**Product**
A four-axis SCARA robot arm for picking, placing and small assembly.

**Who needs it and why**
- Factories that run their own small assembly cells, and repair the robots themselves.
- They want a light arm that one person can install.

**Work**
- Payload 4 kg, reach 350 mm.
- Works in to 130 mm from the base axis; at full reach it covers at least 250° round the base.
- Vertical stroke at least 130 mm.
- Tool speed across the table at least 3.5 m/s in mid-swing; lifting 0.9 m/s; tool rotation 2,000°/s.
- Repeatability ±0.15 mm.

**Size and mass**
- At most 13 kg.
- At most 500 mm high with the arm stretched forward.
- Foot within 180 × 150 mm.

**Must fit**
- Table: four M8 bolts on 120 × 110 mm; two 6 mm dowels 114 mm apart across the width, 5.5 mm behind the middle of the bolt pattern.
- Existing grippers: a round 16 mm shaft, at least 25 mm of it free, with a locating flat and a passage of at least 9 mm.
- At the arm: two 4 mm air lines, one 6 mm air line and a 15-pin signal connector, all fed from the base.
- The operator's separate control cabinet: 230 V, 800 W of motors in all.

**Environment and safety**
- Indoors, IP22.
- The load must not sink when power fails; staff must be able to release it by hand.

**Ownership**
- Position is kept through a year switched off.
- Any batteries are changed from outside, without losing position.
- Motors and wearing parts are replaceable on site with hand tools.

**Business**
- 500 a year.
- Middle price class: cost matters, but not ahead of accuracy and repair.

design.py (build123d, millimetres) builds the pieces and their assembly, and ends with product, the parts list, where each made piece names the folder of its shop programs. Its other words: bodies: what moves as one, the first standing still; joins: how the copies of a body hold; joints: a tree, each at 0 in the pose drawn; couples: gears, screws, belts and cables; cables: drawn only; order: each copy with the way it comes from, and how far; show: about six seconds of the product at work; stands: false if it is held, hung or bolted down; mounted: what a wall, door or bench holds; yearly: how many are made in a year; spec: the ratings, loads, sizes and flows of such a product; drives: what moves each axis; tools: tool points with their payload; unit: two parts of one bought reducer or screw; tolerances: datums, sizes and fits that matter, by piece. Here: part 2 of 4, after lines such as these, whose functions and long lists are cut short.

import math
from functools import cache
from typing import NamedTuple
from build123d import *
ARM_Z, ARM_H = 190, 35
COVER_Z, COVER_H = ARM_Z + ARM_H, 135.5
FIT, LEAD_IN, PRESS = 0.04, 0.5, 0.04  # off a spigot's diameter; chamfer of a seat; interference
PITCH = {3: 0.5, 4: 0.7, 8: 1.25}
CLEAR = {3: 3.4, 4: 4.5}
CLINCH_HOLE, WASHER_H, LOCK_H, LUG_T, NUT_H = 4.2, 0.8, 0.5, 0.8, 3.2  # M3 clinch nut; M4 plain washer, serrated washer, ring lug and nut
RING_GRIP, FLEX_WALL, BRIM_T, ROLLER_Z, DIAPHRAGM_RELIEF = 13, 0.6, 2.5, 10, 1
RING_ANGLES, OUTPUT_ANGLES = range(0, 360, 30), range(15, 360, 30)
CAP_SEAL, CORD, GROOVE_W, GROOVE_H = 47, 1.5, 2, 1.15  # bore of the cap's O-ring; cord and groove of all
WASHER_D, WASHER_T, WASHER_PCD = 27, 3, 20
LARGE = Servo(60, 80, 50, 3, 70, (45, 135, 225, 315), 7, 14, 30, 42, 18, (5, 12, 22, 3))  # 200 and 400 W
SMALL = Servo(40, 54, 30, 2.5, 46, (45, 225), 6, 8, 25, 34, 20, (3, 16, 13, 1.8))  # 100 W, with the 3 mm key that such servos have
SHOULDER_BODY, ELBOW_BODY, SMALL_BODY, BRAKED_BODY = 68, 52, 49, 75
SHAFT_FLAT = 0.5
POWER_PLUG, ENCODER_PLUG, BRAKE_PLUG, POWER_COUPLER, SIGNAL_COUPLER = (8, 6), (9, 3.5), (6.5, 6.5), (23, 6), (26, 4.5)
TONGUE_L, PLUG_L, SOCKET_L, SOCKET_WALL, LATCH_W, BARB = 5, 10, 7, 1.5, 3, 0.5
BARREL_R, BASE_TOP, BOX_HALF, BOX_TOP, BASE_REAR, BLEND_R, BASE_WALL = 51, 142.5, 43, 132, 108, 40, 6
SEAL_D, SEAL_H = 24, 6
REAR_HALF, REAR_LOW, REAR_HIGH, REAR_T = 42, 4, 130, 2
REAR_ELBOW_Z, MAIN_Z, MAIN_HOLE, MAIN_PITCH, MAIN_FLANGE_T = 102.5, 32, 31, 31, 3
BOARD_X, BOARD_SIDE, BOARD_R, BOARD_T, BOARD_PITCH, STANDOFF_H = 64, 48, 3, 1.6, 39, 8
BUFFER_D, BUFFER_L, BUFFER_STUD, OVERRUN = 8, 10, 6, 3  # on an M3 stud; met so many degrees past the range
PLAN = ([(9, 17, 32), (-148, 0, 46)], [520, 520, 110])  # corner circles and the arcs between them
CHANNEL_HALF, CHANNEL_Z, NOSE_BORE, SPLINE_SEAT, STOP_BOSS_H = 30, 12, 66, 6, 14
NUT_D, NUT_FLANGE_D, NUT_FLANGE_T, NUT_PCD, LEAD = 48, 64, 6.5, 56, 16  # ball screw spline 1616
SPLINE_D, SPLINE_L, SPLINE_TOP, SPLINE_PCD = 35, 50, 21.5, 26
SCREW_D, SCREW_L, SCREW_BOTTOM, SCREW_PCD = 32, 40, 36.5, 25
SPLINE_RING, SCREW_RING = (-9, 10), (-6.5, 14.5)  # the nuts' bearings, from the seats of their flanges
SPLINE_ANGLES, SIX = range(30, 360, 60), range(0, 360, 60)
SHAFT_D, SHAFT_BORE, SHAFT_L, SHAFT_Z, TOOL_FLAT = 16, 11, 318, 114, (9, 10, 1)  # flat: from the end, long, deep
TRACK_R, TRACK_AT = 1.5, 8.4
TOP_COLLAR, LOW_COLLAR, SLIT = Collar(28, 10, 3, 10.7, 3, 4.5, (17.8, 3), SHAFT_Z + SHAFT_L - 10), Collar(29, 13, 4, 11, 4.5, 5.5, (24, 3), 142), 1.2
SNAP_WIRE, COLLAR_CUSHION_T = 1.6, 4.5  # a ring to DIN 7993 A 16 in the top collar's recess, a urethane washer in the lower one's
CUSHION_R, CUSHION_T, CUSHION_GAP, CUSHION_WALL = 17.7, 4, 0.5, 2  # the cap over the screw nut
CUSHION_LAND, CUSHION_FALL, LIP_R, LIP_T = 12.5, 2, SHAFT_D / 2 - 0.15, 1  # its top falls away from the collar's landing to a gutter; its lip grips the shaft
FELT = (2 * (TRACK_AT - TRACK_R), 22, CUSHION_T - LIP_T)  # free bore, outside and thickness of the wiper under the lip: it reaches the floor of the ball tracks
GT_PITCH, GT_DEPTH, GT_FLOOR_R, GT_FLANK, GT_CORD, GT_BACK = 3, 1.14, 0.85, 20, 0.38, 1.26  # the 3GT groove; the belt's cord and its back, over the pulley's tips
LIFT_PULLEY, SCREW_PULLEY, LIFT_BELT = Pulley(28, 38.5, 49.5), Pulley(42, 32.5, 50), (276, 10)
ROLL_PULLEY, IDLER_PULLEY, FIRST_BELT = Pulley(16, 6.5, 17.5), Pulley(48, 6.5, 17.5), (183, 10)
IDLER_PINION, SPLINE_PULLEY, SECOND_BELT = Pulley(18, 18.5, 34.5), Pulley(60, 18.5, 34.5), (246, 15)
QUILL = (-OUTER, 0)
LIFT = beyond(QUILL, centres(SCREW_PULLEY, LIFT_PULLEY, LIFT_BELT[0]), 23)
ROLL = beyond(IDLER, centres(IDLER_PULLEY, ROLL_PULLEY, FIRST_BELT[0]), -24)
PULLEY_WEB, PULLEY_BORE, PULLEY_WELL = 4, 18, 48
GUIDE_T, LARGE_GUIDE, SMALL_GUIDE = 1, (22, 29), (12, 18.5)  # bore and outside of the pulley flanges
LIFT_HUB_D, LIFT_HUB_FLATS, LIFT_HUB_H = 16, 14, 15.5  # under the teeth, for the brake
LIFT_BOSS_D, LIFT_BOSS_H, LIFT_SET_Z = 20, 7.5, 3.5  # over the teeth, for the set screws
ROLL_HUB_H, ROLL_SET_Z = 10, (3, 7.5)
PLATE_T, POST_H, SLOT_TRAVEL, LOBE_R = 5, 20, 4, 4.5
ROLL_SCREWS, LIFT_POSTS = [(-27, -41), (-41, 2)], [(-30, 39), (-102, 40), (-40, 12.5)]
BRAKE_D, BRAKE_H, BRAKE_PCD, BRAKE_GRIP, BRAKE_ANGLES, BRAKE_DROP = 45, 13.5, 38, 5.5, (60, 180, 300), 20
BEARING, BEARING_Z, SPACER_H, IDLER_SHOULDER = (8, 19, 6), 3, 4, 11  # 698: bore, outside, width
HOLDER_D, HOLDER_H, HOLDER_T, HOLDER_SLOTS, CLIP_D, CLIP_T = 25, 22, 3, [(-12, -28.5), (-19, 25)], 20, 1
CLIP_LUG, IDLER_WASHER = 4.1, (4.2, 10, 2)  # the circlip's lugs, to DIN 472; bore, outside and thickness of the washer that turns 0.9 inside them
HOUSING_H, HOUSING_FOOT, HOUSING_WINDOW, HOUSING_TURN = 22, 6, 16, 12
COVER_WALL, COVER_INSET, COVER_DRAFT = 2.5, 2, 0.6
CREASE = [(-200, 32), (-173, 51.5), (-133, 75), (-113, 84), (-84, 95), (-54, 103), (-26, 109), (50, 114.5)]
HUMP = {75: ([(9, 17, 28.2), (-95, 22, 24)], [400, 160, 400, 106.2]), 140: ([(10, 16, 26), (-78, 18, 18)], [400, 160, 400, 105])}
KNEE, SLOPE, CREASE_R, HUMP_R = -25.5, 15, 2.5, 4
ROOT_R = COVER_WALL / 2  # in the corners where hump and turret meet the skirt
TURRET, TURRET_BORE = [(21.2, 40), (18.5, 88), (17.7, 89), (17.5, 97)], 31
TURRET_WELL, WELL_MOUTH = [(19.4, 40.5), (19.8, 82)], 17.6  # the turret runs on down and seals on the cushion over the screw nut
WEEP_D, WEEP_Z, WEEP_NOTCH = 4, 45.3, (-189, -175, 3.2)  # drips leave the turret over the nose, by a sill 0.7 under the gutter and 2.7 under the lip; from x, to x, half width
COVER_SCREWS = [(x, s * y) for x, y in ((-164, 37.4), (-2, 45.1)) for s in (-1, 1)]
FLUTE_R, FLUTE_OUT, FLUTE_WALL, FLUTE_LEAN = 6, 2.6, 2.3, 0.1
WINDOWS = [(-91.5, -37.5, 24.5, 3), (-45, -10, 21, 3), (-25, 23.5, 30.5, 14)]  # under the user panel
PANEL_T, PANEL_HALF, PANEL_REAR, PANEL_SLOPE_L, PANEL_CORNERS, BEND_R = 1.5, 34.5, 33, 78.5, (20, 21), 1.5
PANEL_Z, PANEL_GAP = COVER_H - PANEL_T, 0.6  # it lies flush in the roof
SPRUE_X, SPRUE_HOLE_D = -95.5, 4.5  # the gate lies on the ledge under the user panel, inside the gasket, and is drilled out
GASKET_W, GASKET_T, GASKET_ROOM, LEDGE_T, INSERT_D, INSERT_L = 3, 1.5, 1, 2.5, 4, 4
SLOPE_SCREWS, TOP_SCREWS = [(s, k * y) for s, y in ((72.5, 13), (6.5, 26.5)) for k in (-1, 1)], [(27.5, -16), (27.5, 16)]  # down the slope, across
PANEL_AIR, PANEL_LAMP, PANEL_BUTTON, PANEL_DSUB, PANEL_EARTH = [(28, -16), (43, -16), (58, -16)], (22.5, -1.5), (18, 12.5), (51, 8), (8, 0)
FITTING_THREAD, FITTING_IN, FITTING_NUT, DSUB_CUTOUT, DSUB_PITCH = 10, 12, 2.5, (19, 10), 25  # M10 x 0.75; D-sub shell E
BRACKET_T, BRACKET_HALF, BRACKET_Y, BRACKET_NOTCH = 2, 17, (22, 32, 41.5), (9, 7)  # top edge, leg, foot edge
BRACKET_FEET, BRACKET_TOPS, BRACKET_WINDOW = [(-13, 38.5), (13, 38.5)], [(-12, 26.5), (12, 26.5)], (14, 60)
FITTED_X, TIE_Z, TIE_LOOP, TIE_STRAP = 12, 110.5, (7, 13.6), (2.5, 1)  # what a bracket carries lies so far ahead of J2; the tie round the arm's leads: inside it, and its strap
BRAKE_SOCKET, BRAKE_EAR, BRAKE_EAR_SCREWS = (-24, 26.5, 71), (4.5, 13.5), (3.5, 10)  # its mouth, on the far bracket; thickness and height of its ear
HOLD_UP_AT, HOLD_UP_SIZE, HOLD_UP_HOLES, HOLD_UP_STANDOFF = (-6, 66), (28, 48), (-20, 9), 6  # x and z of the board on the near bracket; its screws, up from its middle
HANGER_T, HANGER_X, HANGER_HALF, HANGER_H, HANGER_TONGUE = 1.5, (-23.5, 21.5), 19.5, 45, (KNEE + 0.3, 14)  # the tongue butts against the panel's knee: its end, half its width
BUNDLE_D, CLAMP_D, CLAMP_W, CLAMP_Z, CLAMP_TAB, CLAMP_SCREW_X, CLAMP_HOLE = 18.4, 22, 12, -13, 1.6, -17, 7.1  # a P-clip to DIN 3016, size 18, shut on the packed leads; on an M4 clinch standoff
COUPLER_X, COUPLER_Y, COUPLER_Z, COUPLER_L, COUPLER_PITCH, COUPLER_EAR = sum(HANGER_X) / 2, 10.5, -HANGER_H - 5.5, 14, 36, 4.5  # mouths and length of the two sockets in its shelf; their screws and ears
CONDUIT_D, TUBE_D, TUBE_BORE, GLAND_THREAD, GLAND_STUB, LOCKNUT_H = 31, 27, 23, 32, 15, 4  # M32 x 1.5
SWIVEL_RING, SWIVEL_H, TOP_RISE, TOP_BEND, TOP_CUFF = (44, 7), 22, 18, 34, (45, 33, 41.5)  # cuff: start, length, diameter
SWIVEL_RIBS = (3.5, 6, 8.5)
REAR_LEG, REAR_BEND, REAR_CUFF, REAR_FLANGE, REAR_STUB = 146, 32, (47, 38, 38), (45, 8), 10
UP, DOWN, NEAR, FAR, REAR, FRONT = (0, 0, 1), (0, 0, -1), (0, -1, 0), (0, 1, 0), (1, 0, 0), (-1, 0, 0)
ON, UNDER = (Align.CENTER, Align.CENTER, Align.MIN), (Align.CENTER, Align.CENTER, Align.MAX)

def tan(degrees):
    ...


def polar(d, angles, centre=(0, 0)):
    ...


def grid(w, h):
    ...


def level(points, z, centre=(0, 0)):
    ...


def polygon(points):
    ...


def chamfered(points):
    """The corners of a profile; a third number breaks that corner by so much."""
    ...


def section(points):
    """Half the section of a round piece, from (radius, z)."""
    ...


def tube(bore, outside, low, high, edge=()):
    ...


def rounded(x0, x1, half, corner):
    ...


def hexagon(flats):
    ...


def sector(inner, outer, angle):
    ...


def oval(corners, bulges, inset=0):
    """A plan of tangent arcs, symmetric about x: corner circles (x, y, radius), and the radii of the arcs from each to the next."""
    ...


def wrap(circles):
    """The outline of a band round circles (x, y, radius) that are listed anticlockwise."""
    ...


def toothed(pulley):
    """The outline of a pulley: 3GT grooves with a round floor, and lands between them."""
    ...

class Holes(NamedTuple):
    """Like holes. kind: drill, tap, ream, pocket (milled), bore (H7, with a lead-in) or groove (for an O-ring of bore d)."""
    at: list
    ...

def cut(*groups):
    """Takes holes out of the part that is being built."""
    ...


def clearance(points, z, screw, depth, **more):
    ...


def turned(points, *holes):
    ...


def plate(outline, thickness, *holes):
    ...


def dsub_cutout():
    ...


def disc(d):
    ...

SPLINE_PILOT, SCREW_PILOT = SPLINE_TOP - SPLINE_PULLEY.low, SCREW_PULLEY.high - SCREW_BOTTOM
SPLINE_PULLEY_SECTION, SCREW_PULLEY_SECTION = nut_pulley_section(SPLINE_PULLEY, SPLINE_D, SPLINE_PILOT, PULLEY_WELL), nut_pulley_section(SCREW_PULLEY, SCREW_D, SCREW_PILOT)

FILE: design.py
SPLINE_PULLEY_HOLES, SCREW_PULLEY_HOLES = ({"screws": clearance(polar(pcd, SIX), pilot + PULLEY_WEB, 3, PULLEY_WEB)} for pcd, pilot in ((SPLINE_PCD, SPLINE_PILOT), (SCREW_PCD, SCREW_PILOT)))
IDLER_PULLEY_SECTION = [(SMALL_GUIDE[0] / 2, 0, 0.3), (IDLER_PULLEY.r, 0), (IDLER_PULLEY.r, IDLER_PULLEY.h), (SMALL_GUIDE[0] / 2, IDLER_PULLEY.h, 0.3)]
LARGE_SPIGOT, SMALL_SPIGOT, ROLL_HUB_R = (LARGE_GUIDE[0] + PRESS) / 2, (SMALL_GUIDE[0] + PRESS) / 2, (SMALL_GUIDE[0] - FIT) / 2
LIFT_TOP, ROLL_TOP = LIFT_PULLEY.h + LIFT_BOSS_H, ROLL_PULLEY.h + ROLL_HUB_H
LIFT_KEYWAY = SMALL.shaft_d / 2 + SMALL.key[0] - SMALL.key[3] + 0.2  # from the axis, to DIN 6885
LIFT_PULLEY_SECTION = [(SMALL.shaft_d / 2, -LIFT_HUB_H), (LIFT_HUB_D / 2, -LIFT_HUB_H, LEAD_IN), (LIFT_HUB_D / 2, -GUIDE_T), (LARGE_SPIGOT, -GUIDE_T, 0.2), (LARGE_SPIGOT, 0), (LIFT_PULLEY.r, 0),
                       (LIFT_PULLEY.r, LIFT_PULLEY.h), (LARGE_SPIGOT, LIFT_PULLEY.h), (LARGE_SPIGOT, LIFT_PULLEY.h + GUIDE_T, 0.2), (LIFT_BOSS_D / 2, LIFT_PULLEY.h + GUIDE_T),
                       (LIFT_BOSS_D / 2, LIFT_TOP, LEAD_IN), (SMALL.shaft_d / 2, LIFT_TOP, 0.3)]
ROLL_PULLEY_SECTION = [(SMALL.shaft_d / 2, -GUIDE_T), (SMALL_SPIGOT, -GUIDE_T, 0.2), (SMALL_SPIGOT, 0), (ROLL_PULLEY.r, 0), (ROLL_PULLEY.r, ROLL_PULLEY.h),
                       (ROLL_HUB_R, ROLL_PULLEY.h), (ROLL_HUB_R, ROLL_TOP, 0.3), (SMALL.shaft_d / 2, ROLL_TOP, 0.3)]
LIFT_PULLEY_HOLES = {name: Holes([(way[0] * LIFT_BOSS_D / 2, way[1] * LIFT_BOSS_D / 2, LIFT_PULLEY.h + LIFT_SET_Z)], "tap", 3, LIFT_BOSS_D / 2 - 3, way, True)
                     for name, way in (("set screw on the key", REAR), ("set screw on the shaft", NEAR))}
ROLL_PULLEY_HOLES = {"set screws": Holes([(ROLL_HUB_R, 0, ROLL_PULLEY.h + z) for z in ROLL_SET_Z], "drill", 3.2, ROLL_HUB_R - 3, REAR, True)}
ROLL_COLLAR_SECTION = tube(*SMALL_GUIDE, 0, ROLL_HUB_H)
ROLL_COLLAR_HOLES = {"set screws": Holes([(SMALL_GUIDE[1] / 2, 0, z) for z in ROLL_SET_Z], "tap", 3, SMALL_GUIDE[1] / 2 - ROLL_HUB_R + 0.5, REAR, True)}
JOURNAL_Z = ARM_H + BEARING_Z - IDLER_PINION.low
JOURNAL_TOP = JOURNAL_Z + 2 * BEARING[2] + SPACER_H - 0.2
IDLER_SEAT = IDLER_PINION.low - IDLER_PULLEY.low  # takes the pinion's lower flange, and the idler pulley under it
IDLER_SHAFT_SECTION = [(0, -IDLER_SEAT), (SMALL_SPIGOT, -IDLER_SEAT, LEAD_IN), (SMALL_SPIGOT, 0), (IDLER_PINION.r, 0), (IDLER_PINION.r, IDLER_PINION.h), (SMALL_SPIGOT, IDLER_PINION.h),
                       (SMALL_SPIGOT, IDLER_PINION.h + GUIDE_T, 0.2), (IDLER_SHOULDER / 2, IDLER_PINION.h + GUIDE_T), (IDLER_SHOULDER / 2, JOURNAL_Z), (BEARING[0] / 2, JOURNAL_Z), (BEARING[0] / 2, JOURNAL_TOP, 0.3), (0, JOURNAL_TOP)]
IDLER_SHAFT_HOLES = {"end screw": Holes([(0, 0, JOURNAL_TOP)], "tap", 4, 9)}
IDLER_SPACER_SECTION = tube(BEARING[0] + 0.1, IDLER_SHOULDER, 0, SPACER_H)
LARGE_GUIDE_SECTION, SMALL_GUIDE_SECTION = tube(*LARGE_GUIDE, 0, GUIDE_T), tube(*SMALL_GUIDE, 0, GUIDE_T)


def pulley_from(profile, pulley, holes):
    with BuildPart() as piece:
        revolve(section(profile), Axis.Z)
        extrude(disc(2 * pulley.r + 2) - toothed(pulley), pulley.h, dir=UP, mode=Mode.SUBTRACT)
        cut(*holes.values())
    return piece.part


def make_spline_pulley():
    return pulley_from(SPLINE_PULLEY_SECTION, SPLINE_PULLEY, SPLINE_PULLEY_HOLES)


def make_screw_pulley():
    return pulley_from(SCREW_PULLEY_SECTION, SCREW_PULLEY, SCREW_PULLEY_HOLES)


def make_idler_pulley():
    return pulley_from(IDLER_PULLEY_SECTION, IDLER_PULLEY, {})


def make_idler_shaft():
    return pulley_from(IDLER_SHAFT_SECTION, IDLER_PINION, IDLER_SHAFT_HOLES)


def make_roll_pulley():
    return pulley_from(ROLL_PULLEY_SECTION, ROLL_PULLEY, ROLL_PULLEY_HOLES)


def make_roll_collar():
    """The roll pulley's upper flange; its set screws reach through the hub to the motor shaft's flat."""
    return turned(ROLL_COLLAR_SECTION, *ROLL_COLLAR_HOLES.values())


def make_lift_pulley():
    """Keyed close under the motor's flange; two flats on its hub drive the brake's disc."""
    with BuildPart() as pulley:
        add(pulley_from(LIFT_PULLEY_SECTION, LIFT_PULLEY, LIFT_PULLEY_HOLES))
        Box(LIFT_KEYWAY, SMALL.key[0], 2 * LIFT_TOP, align=(Align.MIN, Align.CENTER, Align.CENTER), mode=Mode.SUBTRACT)
        with Locations(*[(0, s * (LIFT_HUB_FLATS / 2 + 2), -GUIDE_T - 1) for s in (-1, 1)]):
            Box(LIFT_HUB_D, 4, LIFT_HUB_H, align=UNDER, mode=Mode.SUBTRACT)
    return pulley.part


def make_large_flange():
    return turned(LARGE_GUIDE_SECTION)


def make_small_flange():
    return turned(SMALL_GUIDE_SECTION)


def make_idler_spacer():
    return turned(IDLER_SPACER_SECTION)


CLIP_Z = BEARING_Z + 2 * BEARING[2] + SPACER_H
HOLDER_HOLES = {
    "bearing seat": Holes([(0, 0, HOLDER_H)], "bore", BEARING[1] - 0.01, HOLDER_H - BEARING_Z),  # K7
    "shaft way": Holes([(0, 0, BEARING_Z)], "pocket", BEARING[1] - 2, BEARING_Z, through=True),
    "flange room": Holes([(0, 0, 0)], "pocket", SMALL_GUIDE[1] + 2, GUIDE_T + 0.3, DOWN),
}


def slot(x, y, r=CLEAR[4] / 2):
    return wrap([(x - SLOT_TRAVEL / 2, y, r), (x + SLOT_TRAVEL / 2, y, r)])


def holder_plan():
    (x, low), (u, high) = HOLDER_SLOTS
    return wrap([(x - SLOT_TRAVEL / 2, low, LOBE_R), (x + SLOT_TRAVEL / 2, low, LOBE_R), (0, 0, HOLDER_D / 2 + 0.5), (u + SLOT_TRAVEL / 2, high, LOBE_R), (u - SLOT_TRAVEL / 2, high, LOBE_R)])


def make_idler_holder():
    with BuildPart() as holder:
        extrude(holder_plan(), HOLDER_T, dir=UP)
        Cylinder(HOLDER_D / 2, HOLDER_H, align=ON)
        extrude([slot(*p) for p in HOLDER_SLOTS], HOLDER_T, dir=UP, mode=Mode.SUBTRACT)
        revolve(section(tube(BEARING[1] - 1, CLIP_D, CLIP_Z, CLIP_Z + CLIP_T + 0.1)), Axis.Z, mode=Mode.SUBTRACT)  # groove to DIN 472
        cut(*HOLDER_HOLES.values())
    return holder.part


@cache
def motor_plate_blank(motor, screws, braked=False):
    """A square round the motor, with a slotted lobe for each screw; the origin is the motor's axis."""
    lobes = [(x - motor[0], y - motor[1]) for x, y in screws]
    with BuildSketch() as blank:
        RectangleRounded(SMALL.side + 2, SMALL.side + 2, 3)
        if braked:
            add(wrap([(0, 0, SMALL.side / 2), (-BRAKE_PCD / 2, 0, 4)]))
        for x, y in lobes:
            add([slot(x, y, LOBE_R + 0.7), wrap([(x, y, LOBE_R + 0.7), (0.55 * x, 0.55 * y, LOBE_R + 4)])])
        for x, y in lobes:
            add(slot(x, y), mode=Mode.SUBTRACT)
    return blank.face()


PLATE_HOLES = {
    "motor pilot": Holes([(0, 0, PLATE_T)], "bore", SMALL.pilot_d, PLATE_T, through=True),
    "motor screws": Holes(level(polar(SMALL.pcd, [-a for a in SMALL.angles]), PLATE_T), "tap", 4, PLATE_T, through=True),
}
LIFT_PLATE_HOLES = {**PLATE_HOLES, "brake screws": Holes(level(polar(BRAKE_PCD, BRAKE_ANGLES), PLATE_T), "tap", 3, PLATE_T, through=True)}


def make_roll_plate():
    return plate(motor_plate_blank(ROLL, tuple(ROLL_SCREWS)), PLATE_T, *PLATE_HOLES.values())


def make_lift_plate():
    return plate(motor_plate_blank(LIFT, tuple(LIFT_POSTS), True), PLATE_T, *LIFT_PLATE_HOLES.values())


def collar_section(collar):
    across, deep = collar.recess
    return [*tube(SHAFT_D, collar.d, 0, collar.h, [0.4])[:3], (across / 2, collar.h, 0.3), (across / 2, collar.h - deep), (SHAFT_D / 2, collar.h - deep)]


def collar_holes(collar):
    """The clamp screw crosses the slit: counterbore, clearance, thread."""
    at = lambda y: [(-collar.offset, y, collar.screw_z)]
    return {
        "counterbore": Holes(at(-collar.d / 2), "pocket", 1.5 * collar.screw + 1.5, collar.d / 2 - collar.seat, NEAR),
        "clearance": Holes(at(-collar.seat), "drill", CLEAR[collar.screw] - 0.2, collar.seat, NEAR),
        "thread": Holes(at(0), "tap", collar.screw, collar.d / 2 - 2, NEAR, True),
    }


def collar_from(collar):
    with BuildPart() as piece:
        revolve(section(collar_section(collar)), Axis.Z)
        Box(collar.d, SLIT, collar.h, align=(Align.MAX, Align.CENTER, Align.MIN), mode=Mode.SUBTRACT)
        cut(*collar_holes(collar).values())
    return piece.part


def make_top_collar():
    return collar_from(TOP_COLLAR)


def make_lower_collar():
    return collar_from(LOW_COLLAR)


CUSHION_Z = ARM_H + HOUSING_H + SCREW_RING[1]
CUSHION_LOW = SCREW_BOTTOM + SCREW_L + CUSHION_GAP - CUSHION_Z
CUSHION_TOP, CUSHION_GRIP = CUSHION_LOW + CUSHION_T, NUT_D / 2 - 0.55
CUSHION_OUTSIDE = [(CUSHION_GRIP + CUSHION_WALL, -3), (CUSHION_GRIP + CUSHION_WALL - 0.2, CUSHION_WALL, LEAD_IN), (CUSHION_R + 0.2, CUSHION_WALL), (CUSHION_R, CUSHION_TOP - CUSHION_FALL),
                   (CUSHION_LAND, CUSHION_TOP), (LIP_R, CUSHION_TOP)]
CUSHION_INSIDE = [(LIP_R, CUSHION_TOP - LIP_T), (FELT[1] / 2 - 0.3, CUSHION_TOP - LIP_T), (FELT[1] / 2 - 0.2, CUSHION_LOW),
                  (SCREW_D / 2 + 0.4, CUSHION_LOW), (SCREW_D / 2 + 0.5, 0), (CUSHION_GRIP, 0), (CUSHION_GRIP, -3, LEAD_IN)]


def make_stop_cushion():
    """A cap on the screw nut's bearing: the top collar lands on it, its lip and felt wipe the shaft, and it floors the turret and sheds drips outward."""
    return turned(CUSHION_OUTSIDE + CUSHION_INSIDE)


# ================================================================ cover, user panel and what carries them
SLOPED = Plane((KNEE, 0, 0), x_dir=Vector(-1, 0, -tan(SLOPE)), z_dir=Vector(-tan(SLOPE), 0, 1))
on_slope = lambda s, y, above=0, z=0: tuple(SLOPED.from_local_coords((s, -y, above)) + Vector(0, 0, z))
TOPS = [(x, s * y) for s in (1, -1) for x, y in BRACKET_TOPS]
FLUTES = [(x - (x < KNEE), y + math.copysign(FLUTE_OUT, y)) for x, y in COVER_SCREWS]
OUT = tuple(SLOPED.z_dir)
LEDGE_Z = PANEL_Z - GASKET_ROOM
ROOF_HOLES = {
    "inserts on the slope": Holes([on_slope(s, y, -GASKET_ROOM, PANEL_Z) for s, y in SLOPE_SCREWS], "drill", INSERT_D, LEDGE_T, OUT, True),
    "inserts on top": Holes(level(TOP_SCREWS, LEDGE_Z), "drill", INSERT_D, LEDGE_T, through=True),
}
WEEP_HOLE = Holes([(WEEP_NOTCH[1], 0, WEEP_Z)], "drill", WEEP_D, QUILL[0] - WELL_MOUTH - WEEP_NOTCH[1] + 1.1, (-1, 0, 0), True)
SPRUE_Z = LEDGE_Z - (KNEE - SPRUE_X) * tan(SLOPE)
SPRUE_HOLE = Holes([(SPRUE_X, 0, COVER_H)], "drill", SPRUE_HOLE_D, COVER_H - SPRUE_Z + 2 * LEDGE_T, through=True)
PANEL_STUD = Holes([on_slope(*PANEL_EARTH, PANEL_T)], "drill", 4, PANEL_T, OUT, True)


def across(outline):
    """A side outline, drawn out across the whole arm."""
    return Solid.extrude(outline.moved(Pos(Y=-80)), (0, 160, 0))


def under_roof(wall):
    top, knee = COVER_H - wall, KNEE - (COVER_H - wall - PANEL_Z) * tan(SLOPE / 2)
    return across(polygon([(x, 0, z) for x, z in ((-130, 60), (60, 60), (60, top), (knee, top), (-130, top - (knee + 130) * tan(SLOPE)))]))


def panel_plan(grow):
    """The user panel's outline, seen from above."""
    front, (a, b) = on_slope(PANEL_SLOPE_L, 0, PANEL_T / 2)[0], PANEL_CORNERS
    return wrap([(front + a, a - PANEL_HALF, a + grow), (PANEL_REAR - b, b - PANEL_HALF, b + grow), (PANEL_REAR - b, PANEL_HALF - b, b + grow), (front + a, PANEL_HALF - a, a + grow)])


def weep_notch(wall=0):
    """Open to the front; with a wall, the pad under it, which runs on to the turret."""
    start, end, half = WEEP_NOTCH
    floor = Pos(Z=WEEP_Z - WEEP_D / 2 - 0.5 - wall) * rounded(start - wall, end + 2 * wall, half + wall, 1)
    return Solid.extrude_taper(floor, (0, 0, 12), -1)


@cache
def cover_skirt(wall):
    """The lower body, up to the crease."""
    line = Edge.make_spline([(x, 0, z) for x, z in CREASE])
    crease = Edge.make_spline([line @ (k / 12) + (line % (k / 12)).rotate(Axis.Y, 90) * wall for k in range(13)])
    a, b = crease @ 0, crease @ 1
    with BuildPart() as skirt:
        extrude(oval(*PLAN, COVER_INSET + wall), COVER_H, taper=COVER_DRAFT)
        add(across(Face(Wire([crease, *Wire.make_polygon([b, (b.X, 0, -5), (a.X, 0, -5), a], close=False).edges()]))), mode=Mode.INTERSECT)
        fillet(skirt.edges().filter_by(lambda e: e.bounding_box().min.Z > 20), max(CREASE_R - wall, 1))
    return skirt.part


@cache
def cover_hump(wall):
    with BuildPart() as hump:
        loft([Pos(Z=z) * oval(*plan, wall) for z, plan in HUMP.items()], ruled=True)
        add(under_roof(wall), mode=Mode.INTERSECT)
        rim = hump.edges().filter_by(lambda e: e.bounding_box().min.Z > 100 and not (e.geom_type == GeomType.LINE and abs(e.center().Y) < 1))
        fillet(rim, HUMP_R - wall)
    return hump.part


def flutes(radius, low):
    """The grooves down to the cover's screws; they lean in a little with the wall."""
    ring = lambda x, y, z: Wire.make_circle(radius + (z - low) * tan(COVER_DRAFT), Plane((x, y - math.copysign(z - low, y) * tan(FLUTE_LEAN), z), x_dir=(0, y, 0), z_dir=UP))
    return [Solid.make_loft([ring(x, y, z) for z in (low, COVER_H + 5)], True) for x, y in FLUTES]


@cache
def cover_outside():
    with BuildPart() as outside:
        add(cover_skirt(0))
        add(cover_hump(0))
        fillet(outside.edges(Select.NEW), ROOT_R)
        revolve(Pos(*QUILL) * section([(0, TURRET[0][1]), *TURRET, (0, TURRET[-1][1])]), Axis((*QUILL, 0), UP))
        fillet(outside.edges(Select.NEW), ROOT_R)
        add(flutes(FLUTE_R, COVER_WALL), mode=Mode.SUBTRACT)
        add(Solid.extrude_taper(Pos(Z=COVER_H - 25) * panel_plan(PANEL_GAP), (0, 0, 26), -0.5) - under_roof(COVER_H - LEDGE_Z), mode=Mode.SUBTRACT)
        add(weep_notch(), mode=Mode.SUBTRACT)
    return outside.part


@cache
def cover_inside():
    """The room under the cover, with the way up the turret and the holes that the core forms."""
    low, (_, step), (_, top) = TURRET_WELL[0][1], TURRET[1], TURRET[-1]
    with BuildPart() as room:
        add(cover_skirt(COVER_WALL))
        add(cover_hump(COVER_WALL))
        fillet(room.edges(Select.NEW), ROOT_R + COVER_WALL)
        add(Solid.extrude_taper(Pos(Z=COVER_H - 32) * panel_plan(PANEL_GAP + COVER_WALL), (0, 0, 33), -0.5) - under_roof(COVER_H - LEDGE_Z + LEDGE_T), mode=Mode.SUBTRACT)
        revolve(Pos(*QUILL) * section([(0, TURRET_WELL[0][1]), *TURRET_WELL, (0, TURRET_WELL[-1][1])]), Axis((*QUILL, 0), UP), mode=Mode.SUBTRACT)
        fillet(room.edges(Select.NEW), ROOT_R)
        add(weep_notch(COVER_WALL - 0.5), mode=Mode.SUBTRACT)
        bore = [(0, low), (WELL_MOUTH + LEAD_IN, low), (WELL_MOUTH, low + 1), (TURRET_BORE / 2 + 0.3, step - 2), (TURRET_BORE / 2, top), (0, top)]
        revolve(Pos(*QUILL) * section(bore), Axis((*QUILL, 0), UP))
        add(flutes(FLUTE_R + FLUTE_WALL, -1), mode=Mode.SUBTRACT)
        for window in WINDOWS:
            plug = Solid.extrude_taper(Pos(Z=COVER_H - 28) * rounded(window[0] - 0.3, window[1] + 0.3, window[2] + 0.3, window[3]), (0, 0, 29), 1)
            add(plug.intersect(under_roof(COVER_H - LEDGE_Z)))
        with Locations(*COVER_SCREWS):
            Cone(CLEAR[3] / 2 + 0.2, CLEAR[3] / 2 + 0.1, COVER_WALL, align=ON)
    return room.part


def make_arm_cover():
    with BuildPart() as cover:
        add(cover_outside())
        add(cover_inside(), mode=Mode.SUBTRACT)
        cut(*ROOF_HOLES.values(), WEEP_HOLE, SPRUE_HOLE)
    return cover.part


def make_panel_gasket():
    """A strip round the panel's rim, drawn at its free thickness."""
    with BuildPart() as gasket:
        extrude(panel_plan(-0.2) - panel_plan(-0.2 - GASKET_W), COVER_H, dir=UP)
        add(under_roof(PANEL_T), mode=Mode.INTERSECT)
        add(under_roof(PANEL_T + GASKET_T), mode=Mode.SUBTRACT)
    return gasket.part


def bent(corners, thickness, inside_r):
    """The section of bent strip from the corners of one face; the metal lies to their left."""
    points = [Vector(*p) for p in corners]
    normals = [(b - a).normalized().rotate(Axis.Z, 90) for a, b in zip(points, points[1:])]
    back = [p + (m + n) * (thickness / (1 + m.dot(n))) for p, m, n in zip(points, [normals[0], *normals], [*normals, normals[-1]])]
    face = polygon(points + back[::-1])
    for p, q, m, n in zip(points[1:], back[1:], normals, normals[1:]):
        for corner, outer in ((p, m.cross(n).Z > 0), (q, m.cross(n).Z < 0)):
            face = face.fillet_2d(inside_r + thickness * outer, [face.vertices().sort_by_distance(corner)[0]])
    return face


@cache
def panel_top():
    """The user panel's level part, from the knee back."""
    with BuildSketch() as top:
        with Locations((KNEE, 0)):
            Rectangle(PANEL_REAR - KNEE, 2 * PANEL_HALF, align=(Align.MIN, Align.CENTER))
        fillet(top.vertices().group_by(Axis.X)[-1], PANEL_CORNERS[1])
        Circle(GLAND_THREAD / 2 + 0.2, mode=Mode.SUBTRACT)
        with Locations(*TOPS, *TOP_SCREWS):
            Circle(CLEAR[3] / 2, mode=Mode.SUBTRACT)
    return top.face()


@cache
def panel_slope():
    """Its sloped part; x runs down the slope from the knee."""
    flip = lambda points: [(s, -y) for s, y in points]
    with BuildSketch() as slope:
        Rectangle(PANEL_SLOPE_L, 2 * PANEL_HALF, align=(Align.MIN, Align.CENTER))
        fillet(slope.vertices().group_by(Axis.X)[-1], PANEL_CORNERS[0])
        with Locations(*flip([*PANEL_AIR, PANEL_LAMP, PANEL_BUTTON])):
            Circle((FITTING_THREAD + 0.3) / 2, mode=Mode.SUBTRACT)
        with Locations(*SLOPE_SCREWS):
            Circle(CLEAR[3] / 2 + 0.2, mode=Mode.SUBTRACT)
        with Locations(*flip([PANEL_DSUB])):
            add(dsub_cutout(), rotation=90, mode=Mode.SUBTRACT)
    return slope.face()


def make_user_panel():
    front = on_slope(PANEL_SLOPE_L, 0)
    with BuildPart() as panel:
        extrude(panel_top(), PANEL_T, dir=UP)
        extrude(SLOPED * panel_slope(), PANEL_T, dir=SLOPED.z_dir)
        with Locations((KNEE, 0, 0)):
            Box(4, 2 * PANEL_HALF, 10)
        extrude(Plane.XZ.offset(PANEL_HALF) * bent([(front[0], front[2]), (KNEE, 0), (PANEL_REAR, 0)], PANEL_T, BEND_R), 2 * PANEL_HALF, dir=(0, 1, 0), mode=Mode.INTERSECT)
        cut(PANEL_STUD)
    return panel.part


BRACKET_H = PANEL_Z - STANDOFF_H + BRACKET_T
leg_holes = lambda points, d: Holes([(x, BRACKET_Y[1] + BRACKET_T, z) for x, z in points], "drill", d, BRACKET_T, FAR, True)
BRACKET_HOLES = {
    "feet": clearance(BRACKET_FEET, 0, 3, BRACKET_T, out=DOWN),
    "standoffs": Holes(level(BRACKET_TOPS, BRACKET_H), "drill", CLINCH_HOLE, BRACKET_T, through=True),
    "ties": leg_holes([(s * FITTED_X, TIE_Z + k * (TIE_LOOP[1] / 2 + 1.2)) for s in (-1, 1) for k in (-1, 1)], CLEAR[3]),
    "brake socket": leg_holes([(-FITTED_X, BRAKE_SOCKET[2] + z) for z in BRAKE_EAR_SCREWS], CLEAR[3]),
    "board standoffs": leg_holes([(FITTED_X, HOLD_UP_AT[1] + z) for z in HOLD_UP_HOLES], CLINCH_HOLE),
}

def make_conduit_bracket():
    edge, leg, foot = BRACKET_Y
    with BuildPart() as bracket:
        strip = bent([(edge, BRACKET_H - BRACKET_T), (leg, BRACKET_H - BRACKET_T), (leg, 0), (foot, 0)], BRACKET_T, BEND_R)
        extrude(Plane.YZ.offset(-BRACKET_HALF) * strip, 2 * BRACKET_HALF, dir=REAR)
        with BuildSketch(Plane.XZ.offset(-leg + 1)):
            RectangleRounded(2 * BRACKET_NOTCH[0], 2 * BRACKET_NOTCH[1], 2)
            with Locations((0, BRACKET_H / 2)):
                SlotOverall(BRACKET_WINDOW[1], BRACKET_WINDOW[0], rotation=90)
        extrude(amount=leg - foot - 2, mode=Mode.SUBTRACT)
        cut(*BRACKET_HOLES.values())
    return bracket.part


COUPLER_KINDS = ((1, POWER_COUPLER), (-1, SIGNAL_COUPLER))  # the side of the shelf, and the tongue
HANGER_HOLES = {"clip standoff": Holes([(CLAMP_SCREW_X, HANGER_HALF + HANGER_T, CLAMP_Z)], "drill", CLAMP_HOLE, HANGER_T, FAR, True)}


@cache
def hanger_plan(shelf):
    """The hanger's top or its shelf, seen from above."""
    with BuildSketch() as plan:
        with Locations((COUPLER_X, -HANGER_HALF)):
            Rectangle(HANGER_X[1] - HANGER_X[0], 2 * HANGER_HALF + HANGER_T, align=(Align.CENTER, Align.MIN))
        fillet(plan.vertices().group_by(Axis.Y)[0], 3)
        if shelf:
            for side, tongue in COUPLER_KINDS:
                with Locations((COUPLER_X, side * COUPLER_Y)):
                    RectangleRounded(*[size + 2 * SOCKET_WALL + 0.5 for size in tongue], 0.5, mode=Mode.SUBTRACT)
                    with GridLocations(COUPLER_PITCH, 0, 2, 1):
                        Circle(CLEAR[3] / 2, mode=Mode.SUBTRACT)
        else:
            add(rounded(HANGER_TONGUE[0], 0, HANGER_TONGUE[1], 1))
            Circle(GLAND_THREAD / 2 + 0.2, mode=Mode.SUBTRACT)
    return plan.face()


def make_harness_hanger():
    """A channel on its side under the swivel's locknut, which its web keeps from turning. The web carries the bundle's clip, and the shelf the two sockets."""
    back = HANGER_HALF + HANGER_T
    strip = bent([(-HANGER_HALF, -HANGER_H), (back, -HANGER_H), (back, 0), (-HANGER_HALF, 0)], HANGER_T, BEND_R)
    with BuildPart() as hanger:
        extrude(hanger_plan(False), HANGER_H / 2, dir=DOWN)
        extrude(Pos(Z=-HANGER_H) * hanger_plan(True), HANGER_H / 2, dir=UP)
        extrude(Plane.YZ.offset(HANGER_TONGUE[0]) * strip, HANGER_X[1] - HANGER_TONGUE[0], dir=REAR, mode=Mode.INTERSECT)
        cut(*HANGER_HOLES.values())
    return hanger.part


HOLD_UP_SCREWS = [(FITTED_X + HOLD_UP_AT[0], y) for y in HOLD_UP_HOLES]


def make_hold_up_board():
    with BuildPart() as board:
        with BuildSketch():
            RectangleRounded(*HOLD_UP_SIZE, BOARD_R)
            with Locations(*HOLD_UP_SCREWS):
                Circle(1.6, mode=Mode.SUBTRACT)
        extrude(amount=BOARD_T)
    return board.part


SWIVEL_RING_SECTION = [(GLAND_THREAD / 2 + 0.2, GROOVE_H), (GLAND_THREAD / 2 + GROOVE_W, GROOVE_H), (GLAND_THREAD / 2 + GROOVE_W, 0, 0.2), (SWIVEL_RING[0] / 2, 0, 0.3),
                       (SWIVEL_RING[0] / 2, SWIVEL_RING[1], 1), (GLAND_THREAD / 2 + 0.2, SWIVEL_RING[1], LEAD_IN)]


def make_swivel_ring():
    return turned(SWIVEL_RING_SECTION)


# ================================================================ bought units
def female(d, start, end, pitch=None):
    return {"male": False, "d": d, "pitch": pitch or PITCH[d], "from": list(start), "to": list(end)}


def male(d, start, end, pitch=None):
    return {**female(d, start, end, pitch), "male": True}


def threads(*groups):
    return [female(h.d, p, Vector(p) - Vector(h.out) * h.depth) for h in groups if h.kind == "tap" for p in h.at]


@cache
def screw(standard, d, length):
    """A hexagon socket screw; the origin is the face that bears."""
    r, tip = d / 2, 0.12 * d
    wide, high, key = {"ISO4762": (1.5 * d + 1, d, d / 2 + 1), "ISO7380": (1.9 * d, 0.55 * d, d / 2 + 0.5), "ISO10642": (2.24 * d, 0, d / 2 + 0.5), "ISO4026": (d, 0, d / 2)}[standard]
    head = {"ISO4762": [(r, 0), (wide / 2, 0), (wide / 2, high, 0.1 * d)], "ISO7380": [(r, 0), (wide / 2, 0), (wide / 2, 0.15 * high), (0.42 * wide, 0.55 * high), (0.24 * wide, high)],
            "ISO10642": [(r, r - wide / 2), (wide / 2, 0)], "ISO4026": [(r, 0)]}[standard]
    with BuildPart() as piece:
        revolve(section([(0, -length), (r, -length, tip), *head, (0, high)]), Axis.Z)
        extrude(Pos(Z=high) * hexagon(key), max(0.55 * high, 0.4 * d), dir=DOWN, mode=Mode.SUBTRACT)
    return piece.part


def hex_nut(flats, height, bore):
    return plate(hexagon(flats), height, Holes([(0, 0, height)], "drill", bore, height))


def make_clinch_nut():
    return turned([(1.5, -0.9), (CLINCH_HOLE / 2, -0.9), (CLINCH_HOLE / 2, 0), (3.15, 0), (3.15, 1.5), (1.5, 1.5)])


def o_ring(bore):
    return Solid.make_torus((bore + CORD) / 2, CORD / 2)


def upright_seat(x, y, z, tongue):
    """The mouth of a socket that stands against a face at x, and opens away from the motor's shaft."""
    side = math.copysign(1, x)
    return Plane((x + side * (tongue[1] / 2 + SOCKET_WALL), y, z), x_dir=(0, side, 0), z_dir=DOWN), tongue


def wrist_seats(body, power_y, encoder_y):
    return [upright_seat(SMALL.side / 2 - 0.5, y, 2 * SOCKET_L - body, tongue) for y, tongue in ((power_y, POWER_PLUG), (encoder_y, ENCODER_PLUG))]


# Each motor's sockets as (mouth, tongue): power, encoder, and its brake if it has one
J1_SEATS = [(Plane((r, 0, -SHOULDER_BODY + z), x_dir=(0, 1, 0), z_dir=REAR), tongue) for r, z, tongue in ((LARGE.side / 2 + 1, 7, POWER_PLUG), (LARGE.encoder_d / 2 + SOCKET_L - 1, -10, ENCODER_PLUG))]
J2_SEATS = [upright_seat(-LARGE.encoder_d / 2, y, -ELBOW_BODY - SOCKET_L, tongue) for y, tongue in ((-12, POWER_PLUG), (1, ENCODER_PLUG))]
J3_SEATS = wrist_seats(SMALL_BODY, -13, -1)
J4_SEATS = [*wrist_seats(BRAKED_BODY, -6.5, 6), upright_seat(0.5 - SMALL.side / 2, 0, 2 * SOCKET_L - BRAKED_BODY, BRAKE_PLUG)]


def keyed_tongue(tongue, play=0):
    wide, high = (size / 2 - play for size in tongue)
    return Solid.extrude(polygon(chamfered([(-wide, -high), (wide, -high), (wide, high, 1.5), (-wide, high)])), (0, 0, -TONGUE_L))


def add_socket(seat, tongue, length=SOCKET_L + 1):
    """With a notch in its side for the plug's latch, and room beside it."""
    wide, high = (size + 2 * SOCKET_WALL for size in tongue)
    with Locations(seat):
        Box(wide, high, length, align=UNDER)
        add(keyed_tongue(tongue), mode=Mode.SUBTRACT)
        with Locations((0, high / 2, -2.45)):
            Box(LATCH_W + 0.4, 2 * BARB + 0.2, 2.3, align=UNDER, mode=Mode.SUBTRACT)
        with Locations((0, high / 2 + SOCKET_WALL / 2)):
            Box(LATCH_W + 0.4, SOCKET_WALL, TONGUE_L, align=UNDER, mode=Mode.SUBTRACT)


def make_plug(tongue):
    wide, high = (size + 2 * SOCKET_WALL - 1 for size in tongue)
    wall = tongue[1] / 2 + SOCKET_WALL
    latch = [(0, 8), (0, 6), (wall + 0.1, 6), (wall + 0.1, -2.5), (wall - BARB, -2.5), (wall + 0.1, -4.5), (wall + 0.9, -4.5), (wall + 0.9, 8)]
    with BuildPart() as plug:
        Box(wide, high, PLUG_L, align=ON)
        chamfer(plug.edges().group_by(Axis.Z)[-1], 1)
        add(keyed_tongue(tongue, 0.05))
        extrude(polygon([(-LATCH_W / 2, y, z) for y, z in latch]), LATCH_W, dir=REAR)
    return plug.part


COUPLER_TAPS = Holes([(s * COUPLER_PITCH / 2, 0, COUPLER_Z + HANGER_H - HANGER_T) for s in (-1, 1)], "tap", 3, COUPLER_EAR, through=True)
BRAKE_EAR_X = BRAKE_SOCKET[1] - BRACKET_Y[1]
BRAKE_EAR_TAPS = Holes([(BRAKE_EAR_X, FITTED_X + BRAKE_SOCKET[0], -z) for z in BRAKE_EAR_SCREWS], "tap", 3, BRAKE_EAR[0], FRONT, True)


def make_coupler(tongue):
    """A socket in which the conduit's leads end; its ears lie on the hanger's shelf."""
    with BuildPart() as coupler:
        add_socket(Plane.XY, tongue, COUPLER_L)
        with BuildSketch(Plane.XY.offset(COUPLER_TAPS.at[0][2])):
            SlotCenterToCenter(COUPLER_PITCH, 7)
        extrude(amount=-COUPLER_EAR)
        cut(COUPLER_TAPS)
    return coupler.part


def make_brake_socket():
    """Takes the plug on the J3 brake's flying lead; its ear lies on a bracket."""
    thick, high = BRAKE_EAR
    with BuildPart() as socket:
        add_socket(Plane.XY, BRAKE_PLUG)
        with Locations((BRAKE_EAR_X, -BRAKE_PLUG[1] / 2 - SOCKET_WALL / 2)):
            Box(thick, 12, high, align=(Align.MIN, Align.MAX, Align.MAX))
        cut(BRAKE_EAR_TAPS)
    return socket.part


def make_harness_clip():
    """As drawn shut on the bundle, band and rubber lining in one"""
    with BuildPart() as clip:
        with BuildSketch():
            Circle(CLAMP_D / 2)
            with Locations((0, CLAMP_D / 2)):
                Rectangle(5 - CLAMP_SCREW_X, CLAMP_TAB, align=Align.MAX)
            Circle(BUNDLE_D / 2, mode=Mode.SUBTRACT)
        extrude(amount=CLAMP_W / 2, both=True)
        cut(Holes([(CLAMP_SCREW_X, CLAMP_D / 2 - CLAMP_TAB, 0)], "drill", CLEAR[4], CLAMP_TAB, NEAR))
    return clip.part


def make_cable_tie():
    """Through a bracket's leg, whose outer face lies on y = 0, and round the leads."""
    (deep, high), (wide, thick) = TIE_LOOP, TIE_STRAP
    with BuildPart() as tie:
        with BuildSketch(Plane.YZ):
            with Locations((-(deep + BRACKET_T) / 2, 0)):
                RectangleRounded(deep + BRACKET_T + 2 * thick, high + 2 * thick, 1.5 * thick)
                Rectangle(deep + BRACKET_T, high, mode=Mode.SUBTRACT)
        extrude(amount=wide / 2, both=True)
        Box(wide + 2, 3.5, wide + 2, align=(Align.CENTER, Align.MIN, Align.CENTER))
    return tie.part


def rotor_profile(servo, body, gap=0):
    journal, magnets = servo.shaft_d / 2 + gap / 10, servo.side / 4 + gap
    return [(0, -body), (journal, -body), (journal, 14 - body - gap), (magnets, 14 - body - gap), (magnets, gap - 12), (journal, gap - 12), (journal, servo.shaft_l), (0, servo.shaft_l)]


def servo_case(servo, body, seats):
    """Stator, flange and bearings; the shaft points along +z from the flange's face."""
    with BuildPart() as case:
        with BuildSketch():
            Rectangle(servo.side, servo.side)
            Circle(servo.corner_d / 2, mode=Mode.INTERSECT)
        extrude(amount=-body)
        with BuildSketch(Plane.XY.offset(-servo.flange_t)):
            with PolarLocations(servo.pcd / 2 + 5, 4, 45):
                SlotCenterToCenter(10, 8.6)
        extrude(amount=-body, mode=Mode.SUBTRACT)
        revolve(section([(0, 0), ((servo.pilot_d - FIT) / 2, 0), ((servo.pilot_d - FIT) / 2, servo.pilot_h, 0.3), (0, servo.pilot_h)]), Axis.Z)
        revolve(section(rotor_profile(servo, body, 0.2)), Axis.Z, mode=Mode.SUBTRACT)
        cut(clearance(polar(servo.pcd, servo.angles), 0, 4, servo.flange_t))
        for seat in seats:
            add_socket(*seat)
    return case.part


def servo_encoder(servo, body, seats=(), inset=0):
    with BuildPart() as encoder:
        r = servo.encoder_d / 2 - inset
        revolve(section([(0, -body), (0, -body - servo.encoder_h), (r, -body - servo.encoder_h, 2), (r, -body)]), Axis.Z)
        for seat in seats:
            add_socket(*seat)
    return encoder.part


SHAFT_END = Holes([(0, 0, LARGE.shaft_l)], "tap", 4, 8)


def make_key(servo):
    wide, long, middle, seat = servo.key
    outline = Plane.YZ.offset(servo.shaft_d / 2 - seat) * Pos(0, middle) * wrap([(0, s * (long - wide) / 2, wide / 2) for s in (-1, 1)])
    return Solid.extrude(outline, (wide, 0, 0))


def servo_rotor(servo, body, flat=False):
    with BuildPart() as rotor:
        revolve(section(rotor_profile(servo, body)), Axis.Z)
        if flat:
            with Locations((servo.shaft_d / 2 - SHAFT_FLAT + 1, 0, servo.pilot_h + 1)):
                Box(2, servo.shaft_d, servo.shaft_l, align=ON, mode=Mode.SUBTRACT)
        else:
            add(make_key(servo), mode=Mode.SUBTRACT)
        if servo is LARGE:
            cut(SHAFT_END)
    return rotor.part


def ring_bolts(gear):
    return clearance(polar(gear.ring_pcd, RING_ANGLES), gear.ring_h, 3, gear.ring_h)


def output_taps(gear):
    return Holes(level(polar(gear.output_pcd, OUTPUT_ANGLES), gear.output_h), "tap", 3, 9.5)


def generator_taps(gear):
    return Holes(level(polar(WASHER_PCD, (90, 270)), gear.generator_top), "tap", 3, 7)


def make_flexspline(gear):
    """Cup, diaphragm and the thick rim that is clamped."""
    r, rim, top = gear.bore / 2, (gear.ring_d - FIT) / 2, gear.output_h - 2
    hat = [(rim, 0, 0.3), (rim, BRIM_T), (gear.diaphragm_d / 2, BRIM_T), (gear.diaphragm_d / 2, FLEX_WALL), (r, FLEX_WALL)]
    return turned([(r - FLEX_WALL, 0), *hat, (r, top), (r - FLEX_WALL, top)], ring_bolts(gear))


def make_output_bearing(gear):
    """Outer ring and crossed rollers."""
    r, rim, bolts = gear.output_d / 2 + 0.2, (gear.ring_d - FIT) / 2, ring_bolts(gear)
    ring = [(r, BRIM_T), (rim, BRIM_T), (rim, gear.ring_h, LEAD_IN), (r, gear.ring_h), (r, ROLLER_Z + 3), (r - 3, ROLLER_Z), (r, ROLLER_Z - 3)]
    return turned(ring, bolts, Holes(bolts.at, "drill", 6, gear.ring_h - RING_GRIP))


def make_circular_spline(gear):
    """With the inner ring of the output bearing."""
    r, rim = gear.bore / 2 + 0.1, (gear.output_d - FIT) / 2
    race = [(rim, ROLLER_Z - 2.82), (rim - 2.82, ROLLER_Z), (rim, ROLLER_Z + 2.82)]
    return turned([(r, BRIM_T + 0.5), (rim, BRIM_T + 0.5), *race, (rim, gear.output_h, 0.3), (r, gear.output_h)], output_taps(gear))


def make_wave_generator(gear):
    """Its hub drives the cam through the unit's Oldham coupling, which takes up the play of the pilots; they are drawn as one"""
    bore, cam, recess, high = LARGE.shaft_d / 2, gear.bore / 2 - FLEX_WALL - 0.05, WASHER_D / 2 + 0.3, gear.output_h - 3
    with BuildPart() as generator:
        revolve(section([(bore, 3, 0.3), (13, 3), (13, 15), (cam, 15), (cam, high, 0.5), (recess, high), (recess, gear.generator_top), (bore, gear.generator_top)]), Axis.Z)
        Box(bore + 2.3, LARGE.key[0], 2 * gear.output_h, align=(Align.MIN, Align.CENTER, Align.CENTER), mode=Mode.SUBTRACT)
        cut(generator_taps(gear))
    return generator.part


def make_shaft_seal():
    r, rim = LARGE.shaft_d / 2, SEAL_D / 2 + 0.1
    return turned([(r + 1.5, 0), (rim, 0, 0.3), (rim, SEAL_H - 0.3), (rim - 1.3, SEAL_H - 0.3), (rim - 1.3, 1.5), (r + 2, 1.5), (r + 2, 5), (r + 0.6, 5), (r, 4), (r + 0.8, 2)])


def make_stop_buffer():
    return turned([(0, -BUFFER_STUD), (1.5, -BUFFER_STUD, 0.3), (1.5, 0), (BUFFER_D / 2, 0), (BUFFER_D / 2, BUFFER_L, 0.5), (0, BUFFER_L)])


def tracks(radius, low, height):
    return [Solid.make_cylinder(radius, height, Plane((0, s * TRACK_AT, low))) for s in (-1, 1)]


SNAP_Z = SHAFT_L - TOP_COLLAR.recess[1] + SNAP_WIRE / 2


def make_snap_ring():
    with BuildPart() as ring:
        Torus(SHAFT_D / 2, SNAP_WIRE / 2)
        Box(SHAFT_D, 3, 2 * SNAP_WIRE, align=(Align.MIN, Align.CENTER, Align.CENTER), mode=Mode.SUBTRACT)
    return ring.part


def make_spline_shaft():
    """Hollow, with two straight ball tracks; the helical track is left undrawn"""
    start, length, depth = TOOL_FLAT
    with BuildPart() as shaft:
        revolve(section(tube(SHAFT_BORE, SHAFT_D, 0, SHAFT_L, [LEAD_IN])), Axis.Z)
        add(tracks(TRACK_R, 0, SHAFT_L), mode=Mode.SUBTRACT)
        with Locations((0, 0, SNAP_Z)):
            Torus(SHAFT_D / 2, SNAP_WIRE / 2 + 0.02, mode=Mode.SUBTRACT)
        with Locations((-SHAFT_D / 2, 0, start)):
            Box(2 * depth, SHAFT_D, length, align=ON, mode=Mode.SUBTRACT)
    return shaft.part


def races(r, gap, heights):
    return [p for z in heights for p in ((r, z - 2 - gap), (r + 2 + gap, z), (r, z + 2 + gap))]


def nut_ring(sleeve_d, low, high, angles):
    """Flanged outer ring of a nut's angular contact bearing; z = 0 is under the flange."""
    r, rim = sleeve_d / 2 + 0.03, (NUT_D - FIT) / 2
    outside = [(rim, low, 0.3), (rim, 0), (NUT_FLANGE_D / 2, 0), (NUT_FLANGE_D / 2, NUT_FLANGE_T, 0.3), (rim, NUT_FLANGE_T), (rim, high, 0.3)]
    return turned([(r, low), *outside, (r, high), *races(r, 0, (low + 4, high - 4))[::-1]], clearance(polar(NUT_PCD, angles), NUT_FLANGE_T, 4, NUT_FLANGE_T))


SCREW_SEAT = ARM_H + HOUSING_H
SPLINE_TAPS = Holes(level(polar(SPLINE_PCD, SIX), SPLINE_TOP - SPLINE_SEAT), "tap", 3, 8)
SCREW_TAPS = Holes(level(polar(SCREW_PCD, SIX), SCREW_BOTTOM - SCREW_SEAT), "tap", 3, 8, DOWN)


def nut_sleeve(d, low, length, ring, taps):
    r, bore = (d - FIT) / 2, SHAFT_D / 2 + 0.02
    return turned([(bore, low, LEAD_IN), (r, low, LEAD_IN), *races(r, 0, (ring[0] + 4, ring[1] - 4)), (r, low + length, LEAD_IN), (bore, low + length, LEAD_IN)], taps)


def make_spline_nut():
    low = SPLINE_TOP - SPLINE_SEAT - SPLINE_L
    with BuildPart() as nut:
        add(nut_sleeve(SPLINE_D, low, SPLINE_L, SPLINE_RING, SPLINE_TAPS))
        add(tracks(TRACK_R - 0.02, low + 3, SPLINE_L - 6))
    return nut.part


def make_screw_nut():
    return nut_sleeve(SCREW_D, SCREW_BOTTOM - SCREW_SEAT, SCREW_L, SCREW_RING, SCREW_TAPS)


BRAKE_DISC = (29, 3.5, 2)  # diameter, height above the lower face, thickness
BRAKE_LEAD = (BRAKE_D / 2 + 3, 0, BRAKE_H + 3)  # where its flying lead leaves the sleeve


def make_brake():
    d, z, thickness = BRAKE_DISC
    bolts = clearance(polar(BRAKE_PCD, BRAKE_ANGLES), 0, 3, BRAKE_H, out=DOWN)
    with BuildPart() as brake:
        revolve(section(tube(LIFT_HUB_D + 2, BRAKE_D, 0, BRAKE_H, [0.3])), Axis.Z)
        revolve(section(tube(LIFT_HUB_D, d + 1, z - 0.05, z + thickness + 0.05)), Axis.Z, mode=Mode.SUBTRACT)
        sleeve = [(-3, -1), (-0.5, -1), (-0.5, 1.5), (3, 1.5), (3, 4.5), (-3, 4.5)]
        extrude(polygon([(BRAKE_D / 2 + x, -1.5, BRAKE_H + z) for x, z in sleeve]), 3, dir=(0, 1, 0))
        cut(bolts, Holes(bolts.at, "drill", 5.8, BRAKE_H - BRAKE_GRIP, DOWN))
    return brake.part


def make_brake_disc():
    d, z, thickness = BRAKE_DISC
    with BuildPart() as lining:
        with BuildSketch(Plane.XY.offset(z)):
            Circle(d / 2)
            add(disc(LIFT_HUB_D + 0.1) & rounded(-LIFT_HUB_D, LIFT_HUB_D, LIFT_HUB_FLATS / 2 + 0.05, 1), mode=Mode.SUBTRACT)
        extrude(amount=thickness)
    return lining.part


def make_belt(a, b, span, width):
    """From pulley a on the origin to b on +x; it is toothed all round, but drawn so on its free spans only"""
    inside = wrap([(0, 0, a.r), (span, 0, b.r)])
    with BuildPart() as belt:
        with BuildSketch():
            add(wrap([(0, 0, a.r + GT_BACK), (span, 0, b.r + GT_BACK)]))
            add(inside, mode=Mode.SUBTRACT)
            for run in inside.edges().filter_by(GeomType.LINE):
                with Locations(*[run.position_at(k * GT_PITCH / run.length) for k in range(4, int(run.length / GT_PITCH) - 2)]):
                    Circle(GT_FLOOR_R)
        extrude(amount=width)
    return belt.part


def make_post():
    with BuildPart() as post:
        extrude(hexagon(7), POST_H, dir=UP)
        Cylinder(2, 7, align=UNDER)
        cut(Holes([(0, 0, POST_H)], "tap", 4, 9))
    return post.part


def make_circlip():
    with BuildPart() as clip:
        with BuildSketch():
            Circle(CLIP_D / 2)
            with Locations((-0.4, 0)):
                Circle(CLIP_D / 2 - 1.8, mode=Mode.SUBTRACT)
            add(sector(CLIP_D / 2 - CLIP_LUG, CLIP_D / 2 - 0.5, 45), rotation=180)
            with PolarLocations(CLIP_D / 2 - CLIP_LUG / 2 - 0.2, 2, 150, 120):
                Circle(1, mode=Mode.SUBTRACT)
            Rectangle(CLIP_D, 4, align=(Align.MAX, Align.CENTER), mode=Mode.SUBTRACT)
        extrude(amount=CLIP_T)
    return clip.part


def hose_bend(start, rise, bend, cuff, collar):
    """An elbow that rises along z, turns toward +x and ends in the conduit's cuff."""
    run, length, d = cuff
    path = Wire([Edge.make_line((0, 0, start), (0, 0, rise)), Edge.make_tangent_arc((0, 0, rise), UP, (bend, 0, rise + bend)), Edge.make_line((bend, 0, rise + bend), (run, 0, rise + bend))])
    with BuildPart() as elbow:
        sweep(Pos(Z=start) * disc(TUBE_D), path)
        mouth = [(TUBE_BORE / 2 + 0.5, 0), (d / 2, 0, 0.6), (d / 2, length, 0.6), (CONDUIT_D / 2 + 0.3, length), (CONDUIT_D / 2 + 0.3, 4), (TUBE_BORE / 2 + 0.5, 4)]
        revolve(Plane((run, 0, rise + bend), x_dir=UP, z_dir=REAR) * section(mouth), Axis((0, 0, rise + bend), REAR))
        revolve(section(collar), Axis.Z)
        sweep(Pos(Z=start) * disc(TUBE_BORE), path, mode=Mode.SUBTRACT)
    return elbow.part


def make_top_elbow():
    return hose_bend(8.05, TOP_RISE, TOP_BEND, TOP_CUFF, tube(TUBE_D - 1, 32, 13.05, 16.95))


def make_swivel_socket():
    bore, stub, neck = TUBE_BORE / 2, GLAND_THREAD / 2, TUBE_D / 2 + 0.05
    ribs = [corner for z in SWIVEL_RIBS for corner in ((17.2, z), (17.7, z + 0.4), (17.7, z + 1.2), (17.2, z + 1.6))]
    return turned([(bore, -GLAND_STUB, 1), (stub, -GLAND_STUB, 0.8), (stub, 0), (18, 0), (18, 1), (17.2, 1.5), *ribs, (17.2, 12), (19, 12, 0.5), (19, SWIVEL_H, 0.5), (neck + 0.7, SWIVEL_H),
                   (neck, 17), (16.05, 17), (16.05, 13), (neck, 13), (neck, 8), (bore, 8)])


def make_rear_elbow():
    (d, high), rise = REAR_FLANGE, REAR_LEG - BASE_REAR - REAR_T - REAR_BEND
    flange = [(0, -REAR_STUB), (GLAND_THREAD / 2, -REAR_STUB, 0.8), (GLAND_THREAD / 2, 0), (d / 2, 0), (d / 2, high, 2.5), (0, high)]
    return hose_bend(-REAR_STUB, rise, REAR_BEND, REAR_CUFF, flange)


def panel_part(head, depth, bore=0):
    """A part that is held in a panel by a nut on its M10 x 0.75 neck."""
    return turned([(bore / 2, -depth), (FITTING_THREAD / 2, -depth, 0.5), (FITTING_THREAD / 2, 0), *head, (bore / 2, head[-1][1])])


def make_air_fitting(hose):
    with BuildPart() as fitting:
        add(panel_part([(5.2, 0), (5.2, 6.5, 0.4), (4, 6.5), (4, 8), (5, 8), (5, 9.3)], FITTING_IN, hose + 0.1))
        extrude(hexagon(11) - disc(FITTING_THREAD), 3, dir=UP)
    return fitting.part


LAMP_IN, BUTTON_IN, DSUB_IN, MAIN_IN = 12, 13, 9, 16


def make_lamp():
    return panel_part([(5.8, 0), (5.8, 1.5), (5, 1.5), (5, 4), (4.2, 6), (2.6, 7.4), (0.8, 8)], LAMP_IN)


def make_button():
    return panel_part([(5.8, 0), (5.8, 1.2, 0.4), (3, 1.2), (3, 4.2, 0.5), (2, 4.2)], BUTTON_IN)


DSUB_TAPS = Holes(level([(-DSUB_PITCH / 2, 0), (DSUB_PITCH / 2, 0)], 0), "tap", 3, 4.5, through=True)


def make_dsub():
    """15 contacts in a shell of size E; z = 0 lies on the panel's back."""
    shell = polygon([(-7.5, -4), (7.5, -4), (8.7, 4), (-8.7, 4)])
    with BuildPart() as dsub:
        extrude(rounded(-15.4, 15.4, 6.2, 1), DSUB_TAPS.depth, dir=DOWN)
        extrude(rounded(-9, 9, 5, 1.5), DSUB_IN, dir=DOWN)
        extrude(shell.fillet_2d(2, shell.vertices()), 6, dir=UP)
        cut(DSUB_TAPS, Holes([(2.3 * k + 0.6 * (-1) ** row, 2 * row, 6) for row in (-1, 0, 1) for k in range(-2, 3)], "drill", 1, 4))
    return dsub.part


def make_jack_post():
    with BuildPart() as post:
        extrude(hexagon(4.8), 4, dir=UP)
        Cylinder(1.5, 5.5, align=UNDER)
        cut(Holes([(0, 0, 4)], "drill", 2.4, 3))
    return post.part


def pin_rows(pitch, *rows):
    return [(x, pitch * (k - (count - 1) / 2), 10) for x, count in rows for k in range(count)]


def make_main_connector():
    """Twelve power pins and the earth pin, which leads by 2, stand on one side of a barrier; the 17 pins of the low voltages on the other, 5.5 away."""
    power, signal = pin_rows(4.2, (3.2, 5), (6.8, 5), (10.2, 3)), pin_rows(2.8, (-3.4, 6), (-6.2, 6), (-9, 5))
    with BuildPart() as connector:
        extrude(rounded(-20, 20, 20, 4), MAIN_FLANGE_T, dir=UP)
        revolve(section([(0, -MAIN_IN), (15, -MAIN_IN, 1), (15, 0), (15.5, 0), (15.5, 22, 2), (12.5, 22), (12.5, 10), (0, 10)]), Axis.Z)
        with Locations((0, 12.5, 10)):
            Box(2.5, 3, 11, align=ON)  # polarising key
        with Locations((0, 0, 10)):
            Box(1.5, 26, 9, align=ON)  # barrier
        for pins, d, length in ((power, 1.4, 7), (power[-2:-1], 1.4, 9), (signal, 0.8, 7)):
            with Locations(*pins):
                Cylinder(d / 2, length, align=ON)
        cut(clearance(grid(MAIN_PITCH, MAIN_PITCH), MAIN_FLANGE_T, 3, MAIN_FLANGE_T))
    return connector.part
